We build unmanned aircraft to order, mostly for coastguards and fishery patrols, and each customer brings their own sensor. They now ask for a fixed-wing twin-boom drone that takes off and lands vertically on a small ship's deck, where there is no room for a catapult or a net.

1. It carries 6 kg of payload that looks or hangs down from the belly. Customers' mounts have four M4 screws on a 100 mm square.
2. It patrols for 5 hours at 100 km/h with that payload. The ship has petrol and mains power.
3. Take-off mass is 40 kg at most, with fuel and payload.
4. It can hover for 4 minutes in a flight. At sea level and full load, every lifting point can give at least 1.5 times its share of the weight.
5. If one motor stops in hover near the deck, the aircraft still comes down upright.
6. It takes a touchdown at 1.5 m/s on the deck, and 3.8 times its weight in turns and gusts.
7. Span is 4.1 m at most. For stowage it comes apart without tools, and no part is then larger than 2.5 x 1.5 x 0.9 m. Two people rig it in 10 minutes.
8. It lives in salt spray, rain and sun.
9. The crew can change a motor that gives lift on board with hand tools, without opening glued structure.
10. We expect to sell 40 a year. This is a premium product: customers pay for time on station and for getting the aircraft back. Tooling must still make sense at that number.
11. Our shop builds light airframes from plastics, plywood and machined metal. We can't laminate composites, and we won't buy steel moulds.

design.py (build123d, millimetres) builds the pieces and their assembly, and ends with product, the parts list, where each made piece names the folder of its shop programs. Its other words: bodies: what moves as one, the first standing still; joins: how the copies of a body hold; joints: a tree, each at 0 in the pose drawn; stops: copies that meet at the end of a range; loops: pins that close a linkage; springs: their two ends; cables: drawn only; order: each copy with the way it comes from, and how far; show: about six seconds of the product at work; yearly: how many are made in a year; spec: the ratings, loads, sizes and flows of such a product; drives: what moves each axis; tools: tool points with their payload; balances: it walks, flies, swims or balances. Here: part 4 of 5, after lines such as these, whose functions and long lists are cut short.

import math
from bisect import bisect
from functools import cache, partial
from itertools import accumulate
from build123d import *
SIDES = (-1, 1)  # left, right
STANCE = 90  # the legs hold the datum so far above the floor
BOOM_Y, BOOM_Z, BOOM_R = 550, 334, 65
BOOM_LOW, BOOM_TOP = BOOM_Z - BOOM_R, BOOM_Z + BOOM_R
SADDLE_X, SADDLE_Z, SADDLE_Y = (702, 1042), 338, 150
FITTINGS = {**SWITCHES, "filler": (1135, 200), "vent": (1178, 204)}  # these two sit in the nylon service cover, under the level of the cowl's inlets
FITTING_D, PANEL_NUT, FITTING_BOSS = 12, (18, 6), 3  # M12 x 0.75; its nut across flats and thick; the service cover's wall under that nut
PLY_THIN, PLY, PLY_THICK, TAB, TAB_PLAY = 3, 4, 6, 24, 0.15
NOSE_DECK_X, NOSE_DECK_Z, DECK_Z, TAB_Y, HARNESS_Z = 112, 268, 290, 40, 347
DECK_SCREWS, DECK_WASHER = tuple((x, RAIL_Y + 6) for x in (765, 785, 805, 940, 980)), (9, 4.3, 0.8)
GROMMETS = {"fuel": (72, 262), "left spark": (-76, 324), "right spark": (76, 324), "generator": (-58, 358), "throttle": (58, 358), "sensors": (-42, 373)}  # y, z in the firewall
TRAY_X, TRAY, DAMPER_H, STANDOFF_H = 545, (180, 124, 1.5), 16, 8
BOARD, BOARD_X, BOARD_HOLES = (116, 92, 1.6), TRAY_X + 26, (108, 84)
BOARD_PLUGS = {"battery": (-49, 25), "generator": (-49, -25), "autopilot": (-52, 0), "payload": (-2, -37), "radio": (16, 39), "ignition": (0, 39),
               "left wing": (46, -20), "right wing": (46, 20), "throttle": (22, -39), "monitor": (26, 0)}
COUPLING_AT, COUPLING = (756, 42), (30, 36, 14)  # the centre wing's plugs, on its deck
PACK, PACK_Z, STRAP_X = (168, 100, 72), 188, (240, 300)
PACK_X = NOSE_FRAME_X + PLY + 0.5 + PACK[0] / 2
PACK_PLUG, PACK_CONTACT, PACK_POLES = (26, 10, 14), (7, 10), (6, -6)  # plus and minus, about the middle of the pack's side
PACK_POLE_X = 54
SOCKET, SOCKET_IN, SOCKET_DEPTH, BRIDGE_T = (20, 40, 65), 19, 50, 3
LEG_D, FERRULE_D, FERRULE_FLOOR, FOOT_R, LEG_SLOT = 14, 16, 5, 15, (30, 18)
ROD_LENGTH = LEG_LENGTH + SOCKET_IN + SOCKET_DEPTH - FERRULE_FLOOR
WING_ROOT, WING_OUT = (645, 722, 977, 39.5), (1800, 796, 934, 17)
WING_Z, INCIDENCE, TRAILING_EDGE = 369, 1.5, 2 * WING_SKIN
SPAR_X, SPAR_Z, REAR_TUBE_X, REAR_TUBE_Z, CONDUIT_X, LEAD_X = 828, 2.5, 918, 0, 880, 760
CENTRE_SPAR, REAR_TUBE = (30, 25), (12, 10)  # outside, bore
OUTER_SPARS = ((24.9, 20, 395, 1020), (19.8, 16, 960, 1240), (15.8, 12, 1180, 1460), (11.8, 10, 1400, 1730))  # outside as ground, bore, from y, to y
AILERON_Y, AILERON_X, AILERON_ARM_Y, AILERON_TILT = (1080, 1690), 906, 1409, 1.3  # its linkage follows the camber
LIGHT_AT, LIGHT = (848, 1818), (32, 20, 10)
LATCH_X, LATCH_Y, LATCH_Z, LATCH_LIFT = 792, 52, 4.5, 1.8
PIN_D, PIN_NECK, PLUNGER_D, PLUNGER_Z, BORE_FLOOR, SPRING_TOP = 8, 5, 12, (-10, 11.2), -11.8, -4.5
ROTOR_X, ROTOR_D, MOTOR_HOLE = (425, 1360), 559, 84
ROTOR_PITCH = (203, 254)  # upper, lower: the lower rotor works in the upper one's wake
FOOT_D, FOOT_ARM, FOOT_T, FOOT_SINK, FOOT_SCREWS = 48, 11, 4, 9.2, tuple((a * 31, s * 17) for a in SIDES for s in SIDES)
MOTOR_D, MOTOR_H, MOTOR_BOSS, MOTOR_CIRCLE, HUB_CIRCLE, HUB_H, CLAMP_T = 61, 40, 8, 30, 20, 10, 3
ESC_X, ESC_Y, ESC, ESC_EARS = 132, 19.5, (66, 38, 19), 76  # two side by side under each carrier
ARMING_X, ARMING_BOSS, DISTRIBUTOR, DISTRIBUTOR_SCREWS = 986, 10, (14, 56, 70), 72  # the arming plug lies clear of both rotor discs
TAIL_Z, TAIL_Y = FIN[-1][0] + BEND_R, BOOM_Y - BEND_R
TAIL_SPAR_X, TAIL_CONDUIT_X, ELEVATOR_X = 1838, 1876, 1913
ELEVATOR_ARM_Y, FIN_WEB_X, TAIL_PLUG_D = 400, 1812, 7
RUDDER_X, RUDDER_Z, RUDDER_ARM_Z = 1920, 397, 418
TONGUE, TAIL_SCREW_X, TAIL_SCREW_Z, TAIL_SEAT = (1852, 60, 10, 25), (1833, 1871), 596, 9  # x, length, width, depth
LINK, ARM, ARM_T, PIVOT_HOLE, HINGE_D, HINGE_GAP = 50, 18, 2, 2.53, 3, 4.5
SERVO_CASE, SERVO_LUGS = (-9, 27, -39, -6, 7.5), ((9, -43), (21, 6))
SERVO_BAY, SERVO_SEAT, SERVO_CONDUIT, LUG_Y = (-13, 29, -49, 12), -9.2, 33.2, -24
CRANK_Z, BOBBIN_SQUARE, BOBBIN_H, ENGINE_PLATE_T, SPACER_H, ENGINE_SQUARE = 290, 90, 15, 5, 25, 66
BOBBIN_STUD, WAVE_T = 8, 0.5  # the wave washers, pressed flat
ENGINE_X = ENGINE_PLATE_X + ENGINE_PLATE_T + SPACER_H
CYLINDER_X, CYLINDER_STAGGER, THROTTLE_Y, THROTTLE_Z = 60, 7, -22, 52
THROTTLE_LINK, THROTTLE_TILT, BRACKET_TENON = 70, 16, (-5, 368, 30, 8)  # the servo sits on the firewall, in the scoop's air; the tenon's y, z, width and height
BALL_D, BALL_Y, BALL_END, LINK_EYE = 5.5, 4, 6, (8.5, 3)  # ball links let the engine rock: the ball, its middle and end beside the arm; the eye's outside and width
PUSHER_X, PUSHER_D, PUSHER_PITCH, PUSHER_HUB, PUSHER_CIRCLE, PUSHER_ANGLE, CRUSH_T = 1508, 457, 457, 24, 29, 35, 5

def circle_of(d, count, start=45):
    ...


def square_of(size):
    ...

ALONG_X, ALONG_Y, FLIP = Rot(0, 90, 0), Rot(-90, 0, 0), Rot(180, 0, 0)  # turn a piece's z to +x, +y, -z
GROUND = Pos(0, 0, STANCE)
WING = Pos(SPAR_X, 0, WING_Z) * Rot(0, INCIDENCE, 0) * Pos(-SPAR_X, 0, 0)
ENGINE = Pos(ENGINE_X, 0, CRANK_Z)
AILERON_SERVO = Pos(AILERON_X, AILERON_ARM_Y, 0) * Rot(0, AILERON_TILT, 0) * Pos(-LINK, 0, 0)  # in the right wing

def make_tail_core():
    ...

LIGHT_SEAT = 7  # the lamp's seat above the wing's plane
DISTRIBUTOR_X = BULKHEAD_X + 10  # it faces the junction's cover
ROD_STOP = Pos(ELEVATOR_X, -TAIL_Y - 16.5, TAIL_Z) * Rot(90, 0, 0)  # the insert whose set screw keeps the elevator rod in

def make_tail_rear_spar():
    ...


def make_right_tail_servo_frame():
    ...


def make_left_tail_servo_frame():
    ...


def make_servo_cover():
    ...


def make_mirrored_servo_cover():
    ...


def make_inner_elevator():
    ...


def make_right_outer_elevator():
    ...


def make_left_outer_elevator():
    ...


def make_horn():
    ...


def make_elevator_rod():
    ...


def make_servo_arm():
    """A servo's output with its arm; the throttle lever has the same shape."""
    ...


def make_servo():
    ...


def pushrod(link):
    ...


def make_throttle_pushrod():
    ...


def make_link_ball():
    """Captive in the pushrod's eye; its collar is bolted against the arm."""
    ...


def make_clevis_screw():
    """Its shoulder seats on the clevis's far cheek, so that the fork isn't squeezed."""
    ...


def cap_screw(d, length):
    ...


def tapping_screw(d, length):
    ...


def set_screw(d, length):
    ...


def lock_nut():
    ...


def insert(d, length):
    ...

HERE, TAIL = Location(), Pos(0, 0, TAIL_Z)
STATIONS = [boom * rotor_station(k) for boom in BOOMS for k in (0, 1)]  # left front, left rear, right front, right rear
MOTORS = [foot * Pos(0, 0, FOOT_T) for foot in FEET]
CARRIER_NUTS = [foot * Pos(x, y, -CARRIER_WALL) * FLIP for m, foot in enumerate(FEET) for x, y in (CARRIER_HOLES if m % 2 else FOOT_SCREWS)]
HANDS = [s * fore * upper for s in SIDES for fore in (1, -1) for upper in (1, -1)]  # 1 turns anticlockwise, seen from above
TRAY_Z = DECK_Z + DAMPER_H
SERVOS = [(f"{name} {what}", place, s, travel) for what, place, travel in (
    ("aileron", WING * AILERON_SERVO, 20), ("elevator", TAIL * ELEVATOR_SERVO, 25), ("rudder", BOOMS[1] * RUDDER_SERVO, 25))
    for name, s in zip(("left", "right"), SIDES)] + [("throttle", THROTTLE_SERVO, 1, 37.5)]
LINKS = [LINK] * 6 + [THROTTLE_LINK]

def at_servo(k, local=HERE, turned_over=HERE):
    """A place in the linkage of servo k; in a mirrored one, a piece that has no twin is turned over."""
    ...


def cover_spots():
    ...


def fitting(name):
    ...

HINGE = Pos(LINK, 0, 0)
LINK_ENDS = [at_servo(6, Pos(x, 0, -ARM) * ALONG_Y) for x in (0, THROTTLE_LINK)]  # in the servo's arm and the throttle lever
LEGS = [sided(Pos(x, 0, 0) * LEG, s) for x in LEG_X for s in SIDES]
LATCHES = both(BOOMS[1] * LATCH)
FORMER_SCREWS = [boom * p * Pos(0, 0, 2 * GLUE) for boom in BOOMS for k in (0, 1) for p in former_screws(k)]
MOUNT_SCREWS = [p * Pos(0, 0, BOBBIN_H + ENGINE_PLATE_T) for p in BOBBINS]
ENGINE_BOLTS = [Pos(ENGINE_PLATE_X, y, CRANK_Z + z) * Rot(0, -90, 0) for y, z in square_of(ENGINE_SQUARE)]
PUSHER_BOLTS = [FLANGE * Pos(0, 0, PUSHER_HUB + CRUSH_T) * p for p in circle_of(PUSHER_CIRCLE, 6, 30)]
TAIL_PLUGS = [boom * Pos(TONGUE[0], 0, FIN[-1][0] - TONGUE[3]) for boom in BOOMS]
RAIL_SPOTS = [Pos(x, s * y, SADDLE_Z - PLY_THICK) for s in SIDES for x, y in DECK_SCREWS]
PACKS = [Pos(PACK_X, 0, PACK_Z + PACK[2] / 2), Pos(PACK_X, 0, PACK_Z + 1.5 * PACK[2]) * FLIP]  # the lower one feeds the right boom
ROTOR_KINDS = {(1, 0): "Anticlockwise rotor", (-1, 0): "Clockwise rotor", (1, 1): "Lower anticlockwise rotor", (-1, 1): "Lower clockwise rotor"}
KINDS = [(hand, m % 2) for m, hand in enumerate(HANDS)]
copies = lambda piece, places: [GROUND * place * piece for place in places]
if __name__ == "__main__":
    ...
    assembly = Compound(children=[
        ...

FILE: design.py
        *copies(make_tail_core(), (TAIL * FLIP, TAIL)),  # Tail core
        *copies(make_tail_rear_spar(), (TAIL * FLIP, TAIL)),  # Tail rear spar
        GROUND * TAIL * make_left_tail_servo_frame(),  # Left tail servo frame-1
        GROUND * TAIL * make_right_tail_servo_frame(),  # Right tail servo frame-1
        GROUND * at_servo(2, HINGE) * make_left_outer_elevator(),  # Left outer elevator-1
        GROUND * at_servo(3, HINGE) * make_right_outer_elevator(),  # Right outer elevator-1
        *copies(make_inner_elevator(), (at_servo(k, HINGE, FLIP) for k in (2, 3))),  # Inner elevator
        GROUND * TAIL * Pos(ELEVATOR_X, -TAIL_Y - 8, 0) * ALONG_Y * make_elevator_rod(),  # Elevator rod-1
        GROUND * ROD_STOP * insert(4, 8),  # Rod insert-1
        GROUND * ROD_STOP * Pos(0, 0, -3) * set_screw(4, 5),  # Rod screw-1
        *copies(make_horn(), (at_servo(k, HINGE) for k in range(6))),  # Horn
        *copies(make_servo(), (at_servo(k, HERE, FLIP) for k in range(7))),  # Servo
        *copies(make_servo_arm(), (at_servo(k, HERE, Rot(0, 0, 180)) for k in range(7))),  # Servo arm
        *copies(pushrod(LINK), (at_servo(k, Pos(0, 0, -ARM), FLIP) for k in range(6))),  # Pushrod
        GROUND * at_servo(6, Pos(0, 0, -ARM)) * make_throttle_pushrod(),  # Throttle pushrod-1
        *copies(make_link_ball(), LINK_ENDS),  # Link ball
        *copies(cap_screw(2.5, 10), (p * Pos(0, 0, BALL_END) for p in LINK_ENDS)),  # Link screw
        *copies(lock_nut(), (p * Pos(0, 0, -ARM_T / 2) * FLIP for p in LINK_ENDS)),  # Link nut
        *copies(make_clevis_screw(), (at_servo(k, Pos(x, 3, -ARM) * ALONG_Y) for k in range(6) for x in (0, LINK))),  # Clevis screw
        *copies(make_servo_cover(), (at_servo(k) for k in range(6) if SERVOS[k][2] > 0)),  # Servo cover
        *copies(make_mirrored_servo_cover(), (at_servo(k) for k in range(6) if SERVOS[k][2] < 0)),  # Mirrored servo cover
        *copies(tapping_screw(2.2, 16), (at_servo(k, Pos(x, y, SERVO_SEAT) * FLIP) for k in range(6) for x, y in SERVO_LUGS)),  # Servo screw
    ])


# ---------------------------------------------------------------- what each piece is
GREY, BLACK = "#9ba19f paint", "black plastic"
NAMES = ("Left", "Right")


def made(material, finish, *names):
    return {name: {"folder": name.lower().replace(" ", "_"), "material": material, "finish": finish} for name in names}


def twins(*names):
    return [f"{side} {name}" for name in names for side in NAMES]


def unit(name, grams, finish=BLACK, material="ABS", **more):
    return {"bought": name, "grams": grams, "finish": finish, "material": material, **more}


def carbon_tube(outside, bore, length, lay="lengthwise"):
    """Cut, chamfered and ground to size by its supplier; a bore is as the mandrel leaves it."""
    name = f"roll-wrapped carbon fibre tube, {lay} plies, ground to {outside} h9, bore {bore} H9, {length:.0f} long"
    return unit(name, round(math.pi / 4 * (outside ** 2 - bore ** 2) * length * 1.55e-3), material="carbon fibre")


def xyz(place):
    return [round(v, 3) for v in place.position]


def over_floor(place):
    return xyz(GROUND * place)


def way(place, *local):
    """A direction of a place, in the product's frame."""
    return [round(v, 5) for v in (place * Pos(*local)).position - place.position]


def thread(place, d, z0, z1, male=False):
    pitch = {2: 0.4, 3: 0.5, 4: 0.7, 5: 0.8, 6: 1, 10: 1.5, FITTING_D: 0.75}[d]
    return {"male": male, "d": d, "pitch": pitch, "from": xyz(place * Pos(0, 0, z0)), "to": xyz(place * Pos(0, 0, z1))}


# Its choke is a solenoid on the carburettor, and a spring shuts the throttle if the linkage fails; it is started by a hand-held starter on the cone
ENGINE_NAME = "petrol motor, two-stroke opposed twin 70 cc 5 kW, with carburettor, choke, muffler, crank pickup, head thermocouple and 300 W generator"
MOTOR_NAME = "brushless outrunner motor 61 x 40, 210 rpm/V, 44 V 45 A, 3 kW peak, sealed bearings"
SERVO_NAME = "sealed digital servo 15 mm, 7.4 V, steel gears, 3 N m"
LINK_NAME = f"M3 pushrod with two ball links, bore 2.5, {THROTTLE_LINK} mm centres"
PANEL_THREAD = [thread(HERE, FITTING_D, 0, -16, True)]
PIECES = {
    **made("PC-ABS", GREY, *twins("side", "upper skin", "lower skin"), "Centre upper skin", "Centre lower skin", "Tail upper skin", "Tail lower skin",
           "Front upper shell", "Front lower shell", "Rear upper shell", "Rear lower shell"),
    **made("PA12", GREY, "Nose cap", "Front hatch", "Rear hatch", "Front belly cover", "Rear belly cover", "Service cover", "Controller cover", "Junction cover", "Wing saddle", "Inner elevator", "Servo cover", "Mirrored servo cover",
           *twins("cowl", "junction", "wing root", "wing tip", "inner aileron", "outer aileron", "fin", "rudder", "tail bend", "outer elevator")),
    **made("PA12", "dark grey plastic", "Front sill", "Rear sill", "Belly sill", "Service sill", "Cowl ring", "Battery clamp", "Battery tray", "Drip tray", "Boom former", "Throttle bracket",
           "Saddle bow", "Keel strip", "Crown strip", "Nose strip", "Root strip", "Tail strip", *twins("deck rail", "wing servo frame", "tail servo frame")),
    **made("PA12", BLACK, "Latch button"),
    **made("plywood", "plywood", "Nose frame", "Nose deck", "Leg frame", "Main frame", "Rear frame", "Firewall", "Equipment deck", "Wing deck", "Engine shelf",
           "Hinge rib", "Wing rear spar", "Tail centre rib", "Tail rear spar"),
    **made("foam", "white foam", "Centre core", "Tail core", *twins("inner core", "outer core")),
    **made("PC", "clear", "Payload window"),
    **made("aluminium 6061-T6", "black anodised aluminium", "Leg socket", "Motor carrier", "Motor foot", "Rotor clamp"),
    **made("aluminium 6061-T6", "anodised aluminium", "Leg plug", "Payload plate", "Engine plate", "Engine spacer", "Starter cone", "Leg bridge", "Latch housing", "Wing dowel", "Bolt sleeve"),
    **made("aluminium 5052-H32", "anodised aluminium", "Avionics tray", "Horn"),
    **made("stainless steel 316", "stainless steel", "Latch pin", "Latch plunger", "Aileron rod", "Elevator rod", "Rudder rod"),
    **made("stainless steel 304", "stainless steel", "Latch spring"),
    **made("HDPE", "white plastic", "Fuel tank"),
    **made("foam", "black foam", "Tank pad", "Tank cradle"),
    **made("FR4", "green plastic", "Power board"),
    **made("aluminium 6061-T6", "black anodised aluminium", "Rotor spacer"),
    **{name: {"bought": size} for name, size in {"Cover insert": "INSERT M3x5", "Tail insert": "INSERT M4x8", "Rail insert": "INSERT M4x8", "Rod insert": "INSERT M4x8",
                                                 "Standoff": "STANDOFF M3x8", "Payload nut": "CLINCH M4", "Carrier nut": "CLINCH M3"}.items()},

    # Machine screws without a wave washer, and the leg plugs, are set in threadlocker, which is not listed as a join
    **{name: {"bought": size, "material": "stainless steel 316", "finish": "stainless steel"} for name, size in {
        "Washer": "ISO7089 M5", "Deck washer": "ISO7089 M4", "Wave washer": "DIN137 M5", "Wing washer": "DIN137 M6", "Panel nut": "ISO4035 M12x0.75",
        "Cover screw": "ISO7380 M3x6", "Board screw": "ISO7380 M3x6", "Controller screw": "ISO7380 M3x6", "Rotor screw": "ISO7380 M3x20", "Long rotor screw": "ISO7380 M3x35",
        "Tray screw": "ISO7380 M4x6", "Clamp screw": "ISO7380 M4x10", "Latch screw": "ISO7380 M4x12", "Tail screw": "ISO7380 M4x12", "Motor screw": "ISO10642 M4x10",
        "Deck screw": "ISO7380 M4x14", "Payload screw": "ISO7380 M4x10", "Rod screw": "ISO4026 M4x5", "Socket bolt": "ISO7380 M5x20", "Mount screw": "ISO7380 M5x12",
        "Foot screw": "ISO4762 M3x8", "Engine bolt": "ISO4762 M5x40", "Propeller bolt": "ISO4762 M5x40", "Wing bolt": "ISO4762 M6x40", "Link screw": "ISO4762 M2.5x10", "Link nut": "ISO10511 M2.5",
        "Former screw": "TAPPING 2.9x9.5", "Distribution screw": "TAPPING 2.9x9.5", "Servo screw": "TAPPING 2.2x16", "Throttle servo screw": "TAPPING 2.2x9.5"}.items()},
    "Centre spar": carbon_tube(*CENTRE_SPAR, 2 * WING_ROOT[0], "lengthwise and 45 degree"),
    "Centre rear spar": carbon_tube(*REAR_TUBE, 2 * WING_ROOT[0]),
    "Tail spar": carbon_tube(*REAR_TUBE, 2 * TAIL_Y),
    **{name: carbon_tube(d, bore, y1 - y0) for name, (d, bore, y0, y1) in zip(("Joiner spar", "Middle spar", "Outer spar", "Tip spar"), OUTER_SPARS)},
    "Leg": unit(f"pultruded glass fibre rod {LEG_D} x {ROD_LENGTH:.0f}", round(math.pi / 4 * LEG_D ** 2 * ROD_LENGTH * 1.95e-3), material="glass fibre"),
    "Leg foot": unit("nylon ball foot for 14 mm rod", 16, material="PA6"),
    "Wing tee nut": unit("stainless tee nut M6", 3.5, "stainless steel", "stainless steel 316", threads=[thread(HERE, 6, 5.8, -1.3)]),
    "Firewall tee nut": unit("stainless tee nut M5", 2.8, "stainless steel", "stainless steel 316", threads=[thread(HERE, 5, PLY_THICK - 0.2, -1.3)]),
    # The four dampers carry 0.22 kg at 26 Hz, well under the lift rotors' 83 Hz in hover and the engine's 100 to 140 Hz in cruise
    "Tray damper": unit("soft silicone instrument mount 10 x 16, 1.5 N/mm, M4 male and female, hexagon ends", 3, "blue rubber", "silicone",
                        threads=[thread(HERE, 4, 0, -6, True), thread(HERE, 4, DAMPER_H, DAMPER_H - 5.5)]),
    "Engine bobbin": unit("anti-vibration mount 20 x 15, M5 male and female", 8, "black rubber", "silicone", threads=[thread(HERE, 5, 0, -BOBBIN_STUD, True), thread(HERE, 5, BOBBIN_H, 0.4 * BOBBIN_H)]),
    "Crankcase": unit(ENGINE_NAME, 1250, "aluminium", "aluminium A356", threads=[thread(Pos(0, y, z) * ALONG_X, 5, 0, 8) for y, z in square_of(ENGINE_SQUARE)]),
    "Crankshaft": unit(ENGINE_NAME, 720, "blackened steel", "alloy steel 42CrMo4", threads=[thread(p, 5, PUSHER_X - ENGINE_X, PUSHER_X - ENGINE_X - 16) for p in circle_of(PUSHER_CIRCLE, 6, 30)]),
    "Generator stator": unit(ENGINE_NAME, 260, "copper", "copper"),
    "Crank pickup": unit(ENGINE_NAME, 8, BLACK, "PPS-GF40"),
    "Head sensor": unit(ENGINE_NAME, 3, "copper", "copper"),
    "Muffler": unit(ENGINE_NAME, 190, "blackened steel", "aluminium 6061-T6"),
    "Carburettor": unit(ENGINE_NAME, 130, "aluminium", "aluminium A380"),
    "Throttle lever": unit(ENGINE_NAME, 6, "brass", "brass C360"),
    "Plug cap": unit(ENGINE_NAME, 25, BLACK, "bakelite"),
    "Pusher propeller": unit("laminated wood pusher propeller 18 x 18", 120, "beech", "beech"),
    "Ignition unit": unit("shielded twin-cylinder ignition unit 7.4 V 1 A, with pickup input and tachometer output", 160, "aluminium", "aluminium 6061-T6"),
    "Engine monitor": unit("engine monitor 7.4 V 1 W, CAN, for speed, head temperature and fuel flow, with choke driver", 20, "aluminium", "aluminium 6061-T6"),
    "Generator regulator": unit("generator rectifier and regulator 8.2 V 25 A", 190, "black anodised aluminium", "aluminium 6061-T6"),
    "Tank stopper": unit("expanding petrol tank stopper 25 mm with feed tube and clunk, fill tube and float vent", 30, "black rubber", "rubber FKM"),
    "Neck clip": unit("stainless worm-drive hose clip 25 to 40", 14, "stainless steel", "stainless steel 304"),
    "Drain tube": unit("nylon tube 6 x 4 x 14", 0.3, material="PA12"),
    "Grommet": unit("push-in rubber grommet for a 10 mm hole in 6 mm, bore 5", 1.5, "black rubber", "rubber FKM"),
    "Fuel flow sensor": unit("petrol flow sensor 5 V, 3 mm hose", 16, material="PPS-GF40"),
    "Fuel filter": unit("in-line petrol filter with clip, 3 mm hose", 14, "aluminium", "aluminium 6061-T6"),
    "Filler valve": unit("self-closing panel fuelling valve M12, 3 mm hose", 9, "anodised aluminium", "aluminium 6061-T6", threads=PANEL_THREAD),
    "Vent valve": unit("panel tank vent M12 with roll-over ball and 90 mm mast, 3 mm hose", 13, "anodised aluminium", "aluminium 6061-T6", threads=PANEL_THREAD),
    "Motor stator": unit(MOTOR_NAME, 190, "#2b2420 paint", "aluminium 6061-T6", threads=[thread(p, 4, 0, 8) for p in circle_of(MOTOR_CIRCLE, 4)]),
    "Motor bell": unit(MOTOR_NAME, 120, "black anodised aluminium", "aluminium 6061-T6", threads=[thread(p, 3, MOTOR_H + MOTOR_BOSS, MOTOR_H + MOTOR_BOSS - 9) for p in circle_of(HUB_CIRCLE, 4)]),
    **{name: unit(f"carbon fibre propeller 22 x {ROTOR_PITCH[lower] / 25.4:.0f}, {'anticlockwise' if hand > 0 else 'clockwise'}", 48, material="carbon fibre") for (hand, lower), name in ROTOR_KINDS.items()},
    "Motor controller": unit("sealed brushless motor controller 12S 80 A", 80, "black anodised aluminium", "aluminium 6061-T6"),
    "Distribution board": unit("cased power distribution board 60 V 250 A with solid-state main switch, fuse and current sensor", 90),
    "Arming plug": unit("sealed panel socket M12 with arming plug, 60 V 5 A", 14, "red plastic", "PA6", threads=PANEL_THREAD),
    "Pack plug": unit("anti-spark battery plug 7 mm, keyed to its pole, 250 A peak", 14, material="PA6"),
    "Lift pack": unit("lithium polymer battery 12S 44.4 V 10 Ah 25C with fuse, protection and thermistor", 2650, "blue plastic"),
    "Avionics battery": unit("nickel metal hydride battery, 6 cells, 7.2 V 5 Ah, with thermal cut-out", 420, "green plastic"),
    "Pack strap": unit("hook-and-loop strap 20 x 600", 12, "black fabric", "fabric"),
    **dict.fromkeys(("Clamp tee nut", "Damper tee nut", "Payload tee nut"), unit("stainless tee nut M4", 2, "stainless steel", "stainless steel 316", threads=[thread(HERE, 4, PLY - 0.2, -1.3)])),
    "Servo": unit(SERVO_NAME, 42, "red anodised aluminium", "aluminium 6061-T6"),
    "Servo arm": unit(SERVO_NAME, 4, "black anodised aluminium", "aluminium 6061-T6"),
    "Pushrod": unit(f"M3 pushrod with two clevises, {LINK} mm centres", 6, "stainless steel", "stainless steel 304", threads=[thread(Pos(x, 0) * ALONG_Y, 2, -1.1, -3) for x in (0, LINK)]),
    "Throttle pushrod": unit(LINK_NAME, 6, "stainless steel", "stainless steel 304"),
    "Link ball": unit(LINK_NAME, 0.5, "brass", "brass C360"),
    "Clevis screw": unit("shoulder screw 2.5 x 4, M2", 0.35, "stainless steel", "stainless steel 304", threads=[thread(HERE, 2, -4.1, -6.1, True)]),
    "Autopilot": unit("autopilot with triple inertial unit and barometer, 5 V 3 W", 80, "orange paint", "aluminium 6061-T6"),
    "Data radio": unit("data radio with antenna, 7.4 V 8 W", 110, "aluminium", "aluminium 6061-T6"),
    "Satellite antenna": unit("GNSS receiver and antenna 5 V 0.5 W", 35, "white plastic"),
    "Airspeed sensor": unit("differential pressure airspeed sensor 5 V", 8),
    "Radar altimeter": unit("radar altimeter 24 GHz 5 V 1.5 W", 60),
    "Probe": unit("pitot-static probe 8 x 266", 24, "black anodised aluminium", "aluminium 6061-T6"),
    "Switch": unit("sealed locking toggle switch M12, 28 V 30 A", 18, threads=PANEL_THREAD),
    "Saddle socket": unit("keyed latching socket, 2 poles 250 A peak and 16 pins 5 A", 22, material="PA6"),
    "Saddle plug": unit("keyed latching plug, 2 poles 250 A peak and 16 pins 5 A", 22, material="PA6"),
    "Payload socket": unit("keyed latching socket, 6 pins, 8 A", 4, material="PA6"),
    "Tail socket": unit("sealed blind-mate socket 7 mm, 3 pins, 3 A", 2),
    "Tail plug": unit("sealed blind-mate plug 7 mm, 3 pins, 3 A", 2),
    "Wing socket": unit("sealed blind-mate socket, 5 pins, 5 A", 5),
    "Wing plug": unit("sealed blind-mate plug, 5 pins, 5 A", 5),
    "Red light": unit("LED navigation light, red, 7.4 V 1 W", 8, "#c8402c plastic", "PC"),
    "Green light": unit("LED navigation light, green, 7.4 V 1 W", 8, "#2c8c48 plastic", "PC"),
}
PIECES["Leg plug"]["threads"] = [thread(HERE, 10, 3, 16, True)]
PIECES["Leg socket"]["threads"] = [thread(HERE, 10, SOCKET_DEPTH, SOCKET[2])]


def one(name, k=0):
    return f"{name}-{k + 1}"


def some(name, count, k=0):
    """The k-th lot of that many copies."""
    return [one(name, k * count + i) for i in range(count)]


def rotor_copy(k):
    return one(ROTOR_KINDS[KINDS[k]], KINDS[:k].count(KINDS[k]))


def rotor_screws(k):
    return some("Long rotor screw" if k % 2 else "Rotor screw", 4, k // 2)


def rotor_spacer(k):
    return [one("Rotor spacer", k // 2)] if k % 2 else []


def carrier_nuts(n):
    """Those under the upper face come first."""
    return some("Carrier nut", len(CARRIER_NUTS) // len(STATIONS), n)


def pushrod_copy(k):
    return one("Pushrod", k) if k < 6 else "Throttle pushrod-1"


def cover_copy(k):
    hands = [hand for _, _, hand, _ in SERVOS]
    return one("Servo cover" if hands[k] > 0 else "Mirrored servo cover", hands[:k].count(hands[k]))


ROTOR_NAMES = [f"{side} {end} {level} rotor" for side in ("left", "right") for end in ("front", "rear") for level in ("upper", "lower")]
FLAPS = [*([one(f"{side} outer aileron"), one(f"{side} inner aileron")] for side in NAMES), *([one(f"{side} outer elevator"), one("Inner elevator", k)] for k, side in enumerate(NAMES)),
         *([one(f"{side} rudder")] for side in NAMES)]  # the length with the horn comes first
ENGINE_UNIT = ["Crankcase-1", "Crankshaft-1", "Generator stator-1", "Muffler-1", "Carburettor-1", "Throttle lever-1", "Crank pickup-1", "Head sensor-1", *some("Plug cap", 2)]
BALL_SETS = [[one(f"Link {name}", k) for name in ("ball", "screw", "nut")] for k in range(len(LINK_ENDS))]
PUSHER_WASHERS = [one("Wave washer", len(MOUNT_SCREWS + ENGINE_BOLTS) + k) for k in range(len(PUSHER_BOLTS))]
SIDE_SHELLS = ["Left side-1", "Right side-1"]
FRAMES = [*map(one, ("Nose frame", "Nose deck", "Leg frame", "Main frame", "Rear frame", "Firewall", "Equipment deck", "Engine shelf", "Battery tray", "Drip tray", "Keel strip", "Crown strip"))]
SILLS = {"Front sill-1": range(8), "Rear sill-1": range(8, 12), "Belly sill-1": range(12, 20), "Service sill-1": range(20, 24), "Cowl ring-1": range(24, 30)}  # with their inserts
INSERTS = {**SILLS, **{one("Boom former", n): range(30 + 2 * n, 32 + 2 * n) for n in range(4)}, "Right cowl-1": range(38, 44), "Left junction-1": range(44, 46), "Right junction-1": range(46, 48),
           "Saddle bow-1": range(48, 50)}
PANEL_UNITS = ("Switch-1", "Switch-2", "Filler valve-1", "Vent valve-1")  # in the order of FITTINGS


def joined(how, first, *others):
    return [[first, other, how] for other in others]


def side_joins(k):
    side, skins = NAMES[k], [one(f"{NAMES[k]} {face} skin") for face in ("upper", "lower")]
    junction, root, fin, bend, rail, inner_core, outer_core = (one(f"{side} {name}") for name in ("junction", "wing root", "fin", "tail bend", "deck rail", "inner core", "outer core"))
    joins = [*joined("glue", junction, "Centre spar-1", "Centre rear spar-1", one("Wing socket", k)),
             *joined("glue", rail, SIDE_SHELLS[k], "Main frame-1", "Rear frame-1"), *joined("press", rail, *some("Rail insert", len(DECK_SCREWS), k)),
             ["Wing deck-1", one("Saddle socket", k), "glue"], [one("Saddle socket", k), one("Saddle plug", k), "press"],
             *joined("glue", one("Latch plunger", k), one("Latch button", k)), *joined("press", bend, *some("Tail insert", 2, k)), *joined("glue", bend, "Tail spar-1", one("Tail plug", k)),
             [fin, one("Tail socket", k), "glue"], *joined("press", one("Lift pack", k), *some("Pack plug", 2, k)), *joined("glue", one("Tip spar", k), one("Outer spar", k), one(f"{side} wing tip")),
             *joined("glue", root, *(one(name, k) for name in ("Joiner spar", "Latch pin", "Wing dowel", "Wing plug"))),
             *joined("glue", one("Middle spar", k), one("Joiner spar", k), one("Outer spar", k), one("Hinge rib", k)),
             *joined("glue", inner_core, one("Joiner spar", k), root, one("Hinge rib", k)), *joined("glue", outer_core, one("Hinge rib", k), one("Wing rear spar", k)),
             *joined("glue", one("Centre core", k), "Centre spar-1", "Centre rear spar-1"), *joined("glue", one("Tail core", k), "Tail spar-1", one("Tail rear spar", k)),
             [*skins, "glue"], [one(f"{side} wing tip"), one(("Red light", "Green light")[k]), "glue"],
             [one(f"{side} wing servo frame"), one("Wing rear spar", k), "glue"], [one(f"{side} tail servo frame"), one("Tail rear spar", k), "glue"]]
    for sheet in skins:
        joins += joined("glue", sheet, root, inner_core, outer_core, one("Hinge rib", k), one("Wing rear spar", k), one(f"{side} wing servo frame"), one(f"{side} wing tip"))
    for face in ("upper", "lower"):
        joins += joined("glue", one(f"Centre {face} skin", k), "Wing saddle-1", junction, one("Centre core", k))
        joins += joined("glue", one(f"Tail {face} skin"), bend, one("Tail core", k), one("Tail rear spar", k), one(f"{side} tail servo frame"))
        joins += joined("glue", one(f"Front {face} shell", k), junction, one("Boom former", 2 * k), one("Nose strip", k))
        joins += joined("glue", one(f"Rear {face} shell", k), junction, fin, one("Boom former", 2 * k + 1), one("Tail strip", k), *some("Root strip", 2, k))
    return joins + [[one(f"{name} upper {what}", k), one(f"{name} lower {what}", k), "glue"] for name, what in (("Centre", "skin"), ("Front", "shell"), ("Rear", "shell"))]


# "glue" under the avionics, the sockets, the regulator, the ignition unit and the filter is hook-and-loop or foam tape, and lets go for a change
# "press" is melting in for the brass inserts, prongs for the tee nuts, and the contacts' grip for the plugs
# Latch pins, dowels, plugs and the outer spars are bonded with the wing or tailplane home, so that they line up; the order builds them aside
JOINS = [
    [*SIDE_SHELLS, "glue"], *(j for shell in SIDE_SHELLS for j in joined("glue", shell, "Nose cap-1", *SILLS, *FRAMES)),
    *([piece, one("Cover insert", k), "press"] for piece, inserts in INSERTS.items() for k in inserts),
    *joined("press", "Firewall-1", *some("Firewall tee nut", 4)), *joined("glue", "Firewall-1", "Cowl ring-1", "Throttle bracket-1"), ["Nose cap-1", "Probe-1", "glue"],
    *joined("glue", "Nose deck-1", "Nose frame-1", "Satellite antenna-1", "Airspeed sensor-1"), *joined("glue", "Battery tray-1", "Nose frame-1", "Leg frame-1"),
    *joined("glue", "Equipment deck-1", "Leg frame-1", "Main frame-1", "Data radio-1", "Generator regulator-1", "Payload socket-1"),
    *joined("press", "Equipment deck-1", *some("Clamp tee nut", 2), *some("Damper tee nut", 4), *some("Payload tee nut", 4)), *joined("press", "Payload plate-1", *some("Payload nut", 4)),
    *joined("glue", "Drip tray-1", "Main frame-1", "Rear frame-1", "Drain tube-1", *some("Tank cradle", 2)), ["Rear belly cover-1", "Payload window-1", "glue"],
    *joined("glue", "Wing deck-1", *some("Tank pad", 2), "Satellite antenna-2", "Saddle bow-1"), *joined("press", "Wing deck-1", *some("Wing tee nut", 4)),
    *joined("glue", "Engine shelf-1", "Rear frame-1", "Firewall-1", "Ignition unit-1", "Engine monitor-1", "Fuel filter-1", "Fuel flow sensor-1"),
    ["Main frame-1", "Tank pad-3", "glue"], ["Rear frame-1", "Tank pad-4", "glue"], ["Leg frame-1", "Radar altimeter-1", "glue"],
    ["Fuel tank-1", "Tank stopper-1", "press"], ["Fuel tank-1", "Neck clip-1", "clamp"], ["Avionics tray-1", "Autopilot-1", "glue"], *joined("press", "Avionics tray-1", *some("Standoff", 4)),
    *(j for strap_copy in some("Pack strap", 2) for j in joined("tie", strap_copy, *some("Lift pack", 2), "Battery tray-1")),
    *(j for k in range(4) for j in ([one("Leg", k), one("Leg plug", k), "glue"], [one("Leg", k), one("Leg foot", k), "glue"], [one("Motor carrier", k), one("Boom former", k), "glue"])),
    *(j for n in range(4) for j in joined("press", one("Motor carrier", n), *carrier_nuts(n))),
    *joined("glue", "Wing saddle-1", "Centre spar-1", "Centre rear spar-1", *some("Bolt sleeve", 4)), *side_joins(0), *side_joins(1), ["Left tail bend-1", "Rod insert-1", "press"],
    ["Tail upper skin-1", "Tail lower skin-1", "glue"], *joined("glue", "Tail centre rib-1", "Tail upper skin-1", "Tail lower skin-1", "Tail spar-1"),
    *(j for k, flap in enumerate(FLAPS) for j in joined("glue", flap[0], one("Horn", k), *flap[1:])),
]

# ---------------------------------------------------------------- what moves
BODIES, JOINTS, LOOPS, DRIVES = {"airframe": []}, [], [], []


def hinge(name, on, place, axis, copies, **more):
    BODIES[name] = copies
    JOINTS.append({"name": name, "type": "hinge", "on": on, "moves": name, "at": over_floor(place), "axis": axis, **more})


for k, name in enumerate(ROTOR_NAMES):
    hinge(name, "airframe", MOTORS[k] * Pos(0, 0, MOTOR_H / 2), [0, 0, HANDS[k]], [one("Motor bell", k), *rotor_spacer(k), rotor_copy(k), one("Rotor clamp", k), *rotor_screws(k)])
    DRIVES.append({"joint": name, "by": [one("Motor stator", k), one("Motor bell", k)], "rated": 2, "peak": 3.1, "speed": 7000 * 6})
hinge("pusher", "airframe", ENGINE * Pos(100, 0, 0), [1, 0, 0], ["Crankshaft-1", "Pusher propeller-1", "Starter cone-1", *PUSHER_WASHERS, *some("Propeller bolt", 6)])
DRIVES.append({"joint": "pusher", "by": ["Crankcase-1", "Crankshaft-1"], "rated": 5.5, "peak": 6.5, "speed": 8500 * 6})
for k, (name, _, hand, travel) in enumerate(SERVOS):
    axis = way(at_servo(k), 0, 1, 0)
    on_arm, on_rod, worked = ([], some("Clevis screw", 2, k), [*FLAPS[k], one("Horn", k)]) if k < 6 else (BALL_SETS[0], [], ["Throttle lever-1", *BALL_SETS[1]])
    hinge(f"{name} servo", "airframe", at_servo(k), axis, [one("Servo arm", k), *on_arm], range=[-travel, travel])
    hinge(f"{name} pushrod", f"{name} servo", at_servo(k, Pos(0, 0, -ARM)), axis, [pushrod_copy(k), *on_rod])
    hinge(name, "airframe", at_servo(k, Pos(LINKS[k], 0, 0)), axis, worked)
    LOOPS.append({"between": [f"{name} pushrod", name], "at": over_floor(at_servo(k, Pos(LINKS[k], 0, -ARM))), "axis": axis})
    DRIVES.append({"joint": f"{name} servo", "by": [one("Servo", k), one("Servo arm", k)], "rated": 2, "peak": 3, "speed": 400})
LATCH_NAMES, LATCH_TRAVEL, WING_UP = ("left latch", "right latch"), round(PLUNGER_Z[0] - BORE_FLOOR, 2), way(WING, 0, 0, 1)
for k, name in enumerate(LATCH_NAMES):
    BODIES[name] = [one("Latch plunger", k), one("Latch button", k)]
    JOINTS.append({"name": name, "type": "slide", "on": "airframe", "moves": name, "at": over_floor(LATCHES[k]), "axis": WING_UP, "range": [-LATCH_TRAVEL, 0]})

# ---------------------------------------------------------------- order of assembly
UP, DOWN, FORE, AFT, PORT, STARBOARD = [0, 0, 1], [0, 0, -1], [-1, 0, 0], [1, 0, 0], [0, -1, 0], [0, 1, 0]
WING_DOWN, WING_AFT = way(WING, 0, 0, -1), way(WING, 1, 0, 0)


def put(copies, source=None, travel=30, **more):
    copies = [copies] if isinstance(copies, str) else list(copies)
    return {"put": copies, **({"from": source, "travel": travel} if source else {}), **more}


def built(name, source, travel, first, *steps, **more):
    """A group that is built aside on its first piece, and then put in."""
    return [{"group": name, "steps": [put(first), *flat(steps)]}, put("@" + name, source, travel, **more)]


def flat(steps):
    return [s for step in steps for s in (flat(step) if isinstance(step, list) else [step])]


def driven_in(name, places, numbers, travel=25):
    return [put(one(name, k), way(places[k], 0, 0, 1), travel) for k in numbers]


def inserts_of(piece):
    return driven_in("Cover insert", cover_spots(), INSERTS[piece], 10)


def leg_sockets(k):
    return [put(one("Leg bridge", k), AFT), put(some("Leg socket", 2, k), AFT), put(some("Washer", 8, k), FORE), put(some("Socket bolt", 8, k), FORE)]


def panel_units(*numbers):
    places = [fitting(name) for name in FITTINGS]
    return [[put(PANEL_UNITS[k], way(places[k], 0, 0, 1)), put(one("Panel nut", k), way(places[k], 0, 0, -1))] for k in numbers]


def servo_steps(k, source):
    side = way(at_servo(k), 0, SERVOS[k][2], 0)
    steps = built(f"{SERVOS[k][0]} linkage", source, 40, [one("Servo", k), one("Servo arm", k)], put(pushrod_copy(k), way(at_servo(k), 1, 0, 0), 15), put(one("Clevis screw", 2 * k), side, 8))
    return [steps, put(cover_copy(k), source), put(some("Servo screw", 2, k), source, 20), put(one("Clevis screw", 2 * k + 1), side, 8)]


def throttle_steps():
    source, side, inward = (way(at_servo(6), *v) for v in ((0, 0, -1), (0, 1, 0), (0, -1, 0)))
    return [put(["Servo-7", "Servo arm-7"], source, 40), put(some("Throttle servo screw", 2), source, 12),
            put([pushrod_copy(6), *some("Link ball", 2)], side, 20), put(some("Link screw", 2), side, 12), put(some("Link nut", 2), inward, 4)]


def flap_steps(k, source):
    local = lambda *v: way(at_servo(k), *v)
    return built(f"{SERVOS[k][0]} surface", source, 40, FLAPS[k][0], put(one("Horn", k), local(0, 0, -1), 20), [put(other, local(0, -SERVOS[k][2], 0), 20) for other in FLAPS[k][1:]])


def fuselage_steps():
    """The frames and decks are bonded into a skeleton, and the sides close on it."""
    return [
        put("Main frame-1"), put("Tank pad-3", AFT),
        built("equipment bay", FORE, 30, "Equipment deck-1", built("leg frame", DOWN, 20, "Leg frame-1", leg_sockets(0)),
              put([*some("Clamp tee nut", 2), *some("Damper tee nut", 4), "Payload socket-1"], DOWN), put(some("Payload tee nut", 4), UP),
              built("payload plate", DOWN, 30, "Payload plate-1", put(some("Payload nut", 4), UP)), put(some("Payload screw", 4), DOWN), put(some("Tray damper", 4), UP),
              built("avionics", UP, 30, "Avionics tray-1", put(some("Standoff", 4), DOWN, 12), put(["Power board-1", "Autopilot-1"], UP), put(some("Board screw", 4), UP)),
              put(some("Tray screw", 4), UP), put(["Data radio-1", "Avionics battery-1", "Generator regulator-1"], UP), put("Battery clamp-1", UP, 40), put(some("Clamp screw", 2), UP)),
        put("Battery tray-1", FORE), built("nose frame", FORE, 30, "Nose frame-1", put("Nose deck-1", FORE), put(["Satellite antenna-1", "Airspeed sensor-1"], UP)),
        put("Drip tray-1", AFT), put(some("Tank cradle", 2), UP, 50),
        [built(f"{side} rail", [0, SIDES[k], 0], 30, one(f"{side} deck rail"), put(some("Rail insert", len(DECK_SCREWS), k), UP, 12)) for k, side in enumerate(NAMES)],
        built("rear frame", AFT, 40, "Rear frame-1", leg_sockets(1), put("Tank pad-4", FORE)),
        built("shelf", AFT, 30, "Engine shelf-1", put(["Ignition unit-1", "Engine monitor-1"], UP), put(["Fuel filter-1", "Fuel flow sensor-1"], DOWN)),
        built("firewall", AFT, 30, "Firewall-1", put(some("Firewall tee nut", 4), FORE), put([*some("Grommet", len(GROMMETS)), "Throttle bracket-1"], AFT, 12),
              built("cowl ring", AFT, 80, "Cowl ring-1", inserts_of("Cowl ring-1"))),
        built("right side", STARBOARD, 150, "Right side-1", panel_units(0, 1)),
        [built(name[:-2].lower(), PORT, 260, name, inserts_of(name)) for name in list(SILLS)[:-1]], put(["Keel strip-1", "Crown strip-1"], PORT),
        built("nose", PORT, 110, "Nose cap-1", put("Probe-1", FORE, 70)), put("Left side-1", PORT, 150), put("Radar altimeter-1", path=[[80, 0, 0], [0, 0, -60]]), put("Drain tube-1", DOWN),
        built("tank", UP, 240, "Fuel tank-1", put("Neck clip-1", UP), put("Tank stopper-1", UP)),
        built("wing deck", UP, 100, "Wing deck-1", put([*some("Wing tee nut", 4), *some("Tank pad", 2)], DOWN), put(["Satellite antenna-2", *some("Saddle socket", 2)], UP),
              built("saddle bow", UP, 30, "Saddle bow-1", inserts_of("Saddle bow-1"))),
        put(some("Deck washer", len(RAIL_SPOTS)), UP), put([*some("Deck screw", len(RAIL_SPOTS)), *some("Saddle plug", 2)], UP),
        [built(f"leg {k + 1}", way(LEGS[k], 0, 0, -1), 100, one("Leg", k), put(one("Leg plug", k), way(LEGS[k], 0, 0, 1), 50), put(one("Leg foot", k), way(LEGS[k], 0, 0, -1))) for k in range(4)],
        put(some("Engine bobbin", 4), AFT),
        built("engine", AFT, 40, "Engine plate-1", put(some("Wave washer", 4, 1), FORE), put(some("Engine bolt", 4), FORE, 45), put(some("Engine spacer", 4), AFT, 40), put(ENGINE_UNIT, AFT, 60)),
        put(some("Wave washer", 4), AFT, 10), [put(some("Mount screw", 2, k), path=[[22, 0, 0], [0, s * 130, 0]]) for k, s in enumerate(SIDES)], throttle_steps(),
    ]


def pack_steps():
    """Each pack is plugged in, lowered through the front hatch and pushed aft under the hatches' strap."""
    clear = NOSE_DECK_Z + 14 - PACK_Z
    return [[built(f"pack {k + 1}", None, 0, one("Lift pack", k), put(some("Pack plug", 2, k), out), path=[[0, 0, clear - k * PACK[2]], [-24, 0, 0], [0, 0, 130]])
             for k, out in enumerate((STARBOARD, PORT))], put(some("Pack strap", 2), in_place="wound")]


def carrier_steps(n):
    nuts, upper = carrier_nuts(n), len(FOOT_SCREWS)
    pressed_in = [put(lot, path=[[0, 0, z], way(STATIONS[n], -260, 0, 0)]) for lot, z in ((nuts[:upper], -5), (nuts[upper:], 5))]
    return built(f"carrier {n + 1}", UP, 140, one("Boom former", n), inserts_of(one("Boom former", n)), built(f"carrier tube {n + 1}", way(STATIONS[n], -1, 0, 0), 260, one("Motor carrier", n), pressed_in),
                 put(some("Motor controller", 2, n), DOWN), put(some("Controller screw", 4, n), DOWN))


def boom_steps(k):
    side, out = NAMES[k], [0, SIDES[k], 0]
    shell_screws = lambda n: driven_in("Former screw", FORMER_SCREWS, range(4 * n, 4 * n + 4))
    return [
        built(f"{side} junction", out, 220, one(f"{side} junction"),
              built(f"{side} latch", out, 65, one("Latch housing", k), put(one("Latch spring", k), WING_UP), put(one("Latch plunger", k), WING_UP)),
              put([one("Latch screw", k), one("Latch button", k)], WING_UP), put(one("Wing socket", k), out), put(one("Arming plug", k), DOWN), inserts_of(one(f"{side} junction")),
              put(one("Panel nut", len(FITTINGS) + k), UP, 15), put(one("Distribution board", k), path=[[70, 0, 0], [0, 0, -110]]), put(some("Distribution screw", 2, k), AFT)),
        built(f"{side} boom nose", FORE, 50, one("Front lower shell", k), carrier_steps(2 * k), put(one("Nose strip", k), UP), put(one("Front upper shell", k), UP, 80), shell_screws(2 * k)),
        built(f"{side} boom tail", AFT, 30, one("Rear lower shell", k), carrier_steps(2 * k + 1), put([*some("Root strip", 2, k), one("Tail strip", k)], UP, 80), put(one(f"{side} fin"), UP, 100),
              put(one("Rear upper shell", k), UP, 80), shell_screws(2 * k + 1), flap_steps(4 + k, AFT), put(one("Rudder rod", k), UP, 240), put(one("Tail socket", k), UP, 50)),
    ]


def tailplane_steps():
    return built("tailplane", UP, 50, "Tail spar-1", put("Tail centre rib-1", PORT, 520), put("Tail core-1", DOWN), put("Tail core-2", UP),
                 [built(f"{side} elevator bay", AFT, 70, one(f"{side} tail servo frame"), put(one("Tail rear spar", k), AFT, 20)) for k, side in enumerate(NAMES)],
                 put("Tail lower skin-1", DOWN), put("Tail upper skin-1", UP), flap_steps(2, AFT), flap_steps(3, AFT),
                 [built(f"{side} bend", [0, s, 0], 30, one(f"{side} tail bend"), put(some("Tail insert", 2, k), [0, -s, 0], 10), put(one("Tail plug", k), DOWN)) for k, (side, s) in enumerate(zip(NAMES, SIDES))],
                 put("Rod insert-1", PORT), put("Elevator rod-1", PORT, 1060), put("Rod screw-1", PORT))


def outer_wing_steps(k):
    side, out, inward, pressed = NAMES[k], [0, SIDES[k], 0], [0, -SIDES[k], 0], way(WING, 0, 0, -LATCH_LIFT)
    return built(f"{side} wing", out, 270, one("Joiner spar", k), [put(one(f"{name} spar", k), out, 70) for name in ("Middle", "Outer", "Tip")],
                 built(f"{side} root", inward, 300, one(f"{side} wing root"), put([one(name, k) for name in ("Latch pin", "Wing dowel", "Wing plug")], inward, 50)),
                 put(one(f"{side} inner core"), WING_UP, 40), put(one("Hinge rib", k), out, 700), put(one(f"{side} outer core"), WING_UP, 40),
                 built(f"{side} aileron bay", WING_AFT, 70, one(f"{side} wing servo frame"), put(one("Wing rear spar", k), WING_AFT, 20)),
                 put(one(f"{side} lower skin"), WING_DOWN, 40), put(one(f"{side} upper skin"), WING_UP, 40), flap_steps(k, WING_AFT), put(one("Aileron rod", k), inward, 1070),
                 built(f"{side} tip", out, 60, one(f"{side} wing tip"), put(one(("Red light", "Green light")[k]), WING_UP)),
                 aside={name: pressed for name in BODIES[LATCH_NAMES[k]]})


def motor_steps(m):
    out, inward = (DOWN, UP) if m % 2 else (UP, DOWN)
    return [built(f"motor {m + 1}", out, 70, [one("Motor stator", m), one("Motor bell", m)], put(one("Motor foot", m), inward), put(some("Motor screw", 4, m), inward)), put(some("Foot screw", 4, m), out, 50)]


def order():
    spots = cover_spots()
    return flat([
        fuselage_steps(),
        built("centre wing", UP, 150, "Wing saddle-1", put(some("Bolt sleeve", 4), UP, 65), put(["Centre spar-1", "Centre rear spar-1"], PORT, 820), put(some("Centre core", 2), WING_UP, 40),
              put(some("Centre lower skin", 2), WING_DOWN), put(some("Centre upper skin", 2), WING_UP), boom_steps(0), boom_steps(1)),
        put(some("Wing washer", 4), UP, 50), put(some("Wing bolt", 4), UP, 80), tailplane_steps(), put(some("Tail screw", 2), STARBOARD), put(some("Tail screw", 2, 1), PORT), outer_wing_steps(0), outer_wing_steps(1),
        [servo_steps(k, way(at_servo(k), 0, 0, -1)) for k in range(6)], [motor_steps(m) for m in range(8)],
        pack_steps(), put(["Front hatch-1", "Rear hatch-1"], UP, 80), put(["Front belly cover-1", *some("Controller cover", 4), *some("Junction cover", 2)], DOWN, 100),
        built("rear belly cover", DOWN, 100, "Rear belly cover-1", put("Payload window-1", UP)), built("service cover", DOWN, 100, "Service cover-1", panel_units(2, 3)),
        built("right cowl", STARBOARD, 180, "Right cowl-1", inserts_of("Right cowl-1")), put("Left cowl-1", PORT, 160),
        driven_in("Cover screw", spots, range(len(spots)), 10),
        put("Pusher propeller-1", AFT, 40), put("Starter cone-1", AFT), put(PUSHER_WASHERS, AFT), put(some("Propeller bolt", 6), AFT, 50),
        [[*(put(copy, out, 20) for copy in (*rotor_spacer(m), rotor_copy(m))), put(one("Rotor clamp", m), out), put(rotor_screws(m), out, 40)] for m, out in enumerate((UP, DOWN) * 4)],
    ])


# ---------------------------------------------------------------- cables and hoses
def cable(d, finish, *corners, frame=HERE, side=1):
    """Straight runs between corners, which are rounded to 3.5 diameters or as far as the runs allow."""
    points = [(frame * Pos(*c)).position for c in corners]
    points = [Vector(p.X, side * p.Y, p.Z + STANCE) for p in points]
    runs = [b - a for a, b in zip(points, points[1:])]
    stops = [(points[0], runs[0])]
    for k, (p, a, b) in enumerate(zip(points[1:], runs, runs[1:])):
        back = min(max(3.5 * d * math.tan(math.radians(a.get_angle(b)) / 2), d), a.length * (0.95 if k == 0 else 0.48), b.length * (0.95 if k == len(runs) - 2 else 0.48))
        stops += [(p - a.normalized() * back, a), (p + b.normalized() * back, b)]
    return {"d": d, "finish": finish, "through": [["airframe", [round(v, 2) for v in p], [round(v, 4) for v in run.normalized()]] for p, run in (*stops, (points[-1], runs[-1]))]}


POWER, SIGNAL, HOSE = "red rubber", "black rubber", "yellow rubber"
PLUG_Z = TRAY_Z + STANDOFF_H + BOARD[2] + 7


def from_plug(name, high=22):
    x, y = BOARD_PLUGS[name]
    return (BOARD_X + x, y, PLUG_Z), (BOARD_X + x, y, PLUG_Z + high)

def side_cables(s):
    b, z = BOOM_Y, BOOM_Z
    (at_x, at_y), (length, width, height) = COUPLING_AT, COUPLING
    socket_z, plug_z = HARNESS_Z - 1, SADDLE_Z + height + 9

    def to_boom(k):
        """From the saddle plug under the spar into the conduit, where four lie side by side."""
        x, y = CONDUIT_X + 3 * k - 4.5, at_y + 12 - 8 * k
        return (at_x + length / 2, y, plug_z), (790, y, plug_z), (805, y, socket_z), (858, y, socket_z), (x, y + 12, 354), (x, 85, WING_Z), (x, b - 62, WING_Z)

    to_fin = lambda k, dz: (*to_boom(k), (900 + 4 * k, b - 44, 360), (940, b - 48, z + dz), (1100, b - 48, z + dz), (1150, b - 44, z + dz - 6), (1440, b - 44, z + dz - 6), (1700, b, 344 + dz))
    to_distributor = lambda y, dz: ((DISTRIBUTOR_X + 7, b + y, z + dz), (DISTRIBUTOR_X + 7, b + math.copysign(DISTRIBUTOR[1] / 2, y), z + dz))
    lead_x, socket_top = SERVO_CASE[1] - 6, TAIL_PLUGS[0].position.Z
    elevator_lead, past_servo = ELEVATOR_X - LINK + lead_x, lambda hinge_x: hinge_x - LINK + SERVO_CONDUIT
    past_aileron = [tuple((AILERON_SERVO * Pos(SERVO_CONDUIT, y, 0)).position) for y in (-58, 20)]
    runs = [
        cable(5, SIGNAL, *from_plug("right wing", 26), (at_x - 36, at_y - 12, socket_z), (at_x - length / 2, at_y - 12, socket_z), side=s),
        cable(3, SIGNAL, *to_boom(0), (872, b - 44, 362), (856, b - 50, z + 14), *to_distributor(-50, 14), side=s),
        cable(3, SIGNAL, *to_boom(1), (CONDUIT_X, WING_ROOT[0] - 16, WING_Z + 1), side=s),
        cable(2.5, SIGNAL, *to_fin(2, 10), (1828, b, 354), (1828, b, 500), (RUDDER_X - LINK + lead_x, b, 500), (RUDDER_X - LINK + lead_x, b, RUDDER_ARM_Z - SERVO_CASE[2]), side=s),
        cable(2.5, SIGNAL, *to_fin(3, 4), (1834, b, 348), (1834, b, 520), (TONGUE[0], b, 550), (TONGUE[0], b, socket_top - 16), side=s),
        cable(2.5, SIGNAL, (TONGUE[0], b, socket_top + 14), (TONGUE[0], b, 619), (1858, b - 13, 641), (TAIL_CONDUIT_X, b - 35, TAIL_Z), (TAIL_CONDUIT_X, 444, TAIL_Z),
              *((x, y, TAIL_Z) for x, y in ((past_servo(ELEVATOR_X), 424), (past_servo(ELEVATOR_X), 294), (1868, 294), (1868, 318), (elevator_lead, 338), (elevator_lead, ELEVATOR_ARM_Y + SERVO_CASE[2]))), side=s),
        cable(2.5, SIGNAL, (CONDUIT_X - 2, WING_ROOT[0] + 14, SPAR_Z), (CONDUIT_X - 2, AILERON_Y[0], 0), (AILERON_X - LINK + lead_x + 0.5, AILERON_ARM_Y + SERVO_CASE[2], 0), frame=WING, side=s),
        cable(1.5, SIGNAL, (CONDUIT_X + 2, WING_ROOT[0] + 14, SPAR_Z), (CONDUIT_X + 2, AILERON_Y[0], 0), (CONDUIT_X + 2, 1328, 0), *past_aileron, (CONDUIT_X, 1453, 0), (CONDUIT_X - 1, 1682, 1),
              (LIGHT_AT[0], 1750, 2), (*LIGHT_AT, 2), (*LIGHT_AT, LIGHT_SEAT), frame=WING, side=s),
        cable(3, SIGNAL, (ARMING_X, b, BOOM_LOW + 20), (ARMING_X, b, BOOM_LOW + 35), (965, b - 46, z - 20), *to_distributor(-46, -20), side=s),
        cable(5, SIGNAL, (1208, 22, 302), (1208, 50, 306), (1218, *GROMMETS["right spark"]), (1278, *GROMMETS["right spark"]), (1311, 90, 298), (1311, 128, CRANK_Z),
              (ENGINE_X + CYLINDER_X + s * CYLINDER_STAGGER - 10, 128, CRANK_Z), side=s),
    ]
    pack_z, pole_x = PACKS[s < 0].position.Z, PACK_X + PACK_POLE_X
    for colour, pole, k in zip((POWER, SIGNAL), PACK_POLES, (0, 1)):  # from a pack to the saddle socket, and from its plug to the distribution board
        y, end_y, x = 89 + 7 * k, at_y + 2 + 9 * k, LEAD_X + 8 * k - 4
        start = (pole_x, PACK[1] / 2 + PACK_PLUG[2], pack_z + s * pole)
        rise = ((pole_x, y, start[2]), (pole_x + 12, y, 300)) if s > 0 else ((pole_x, y, start[2]),)
        runs.append(cable(6, colour, start, *rise, (385, y, 297), (625, y, 297), (655, y, 328), (682, end_y, 352), (715, end_y, socket_z), (at_x - length / 2, end_y, socket_z), side=s))
        runs.append(cable(6, colour, (x, at_y + width / 2, plug_z), (x, 95, WING_Z + 2), (x, b - 12 + 10 * k, WING_Z + 2), (700, b - 12 + 10 * k, z + 24),
                          (DISTRIBUTOR_X + DISTRIBUTOR[0], b - 12 + 10 * k, z + 24), side=s))
    inner_end, outer_end, low = ESC_X + ESC[0] / 2, ESC_X - ESC[0] / 2, z - 36
    for out in SIDES:
        y = b + 10 * out
        runs.append(cable(6, POWER, (DISTRIBUTOR_X, y, z - 28), (634, y, z - 28), (618, y, low), (ROTOR_X[0] + inner_end, y, low), side=s))
        runs.append(cable(6, POWER, *to_distributor(50, 13 * out)[::-1], (1040, b + 50, z + 13 * out), (1120 + 10 * out, y, low), (ROTOR_X[1] - inner_end, y, low), side=s))
    for x, inward in zip(ROTOR_X, (1, -1)):
        for corners in (((outer_end, -10, -36), (28.8, -10, -35)), ((outer_end, 10, -36), (68, 10, -38), (54, 42, -26), (42, 42, 35), (21.6, 21.6, 35))):  # to the lower and the upper motor
            runs.append(cable(6, SIGNAL, *((x + inward * u, b + v, z + w) for u, v, w in corners), side=s))
    return runs
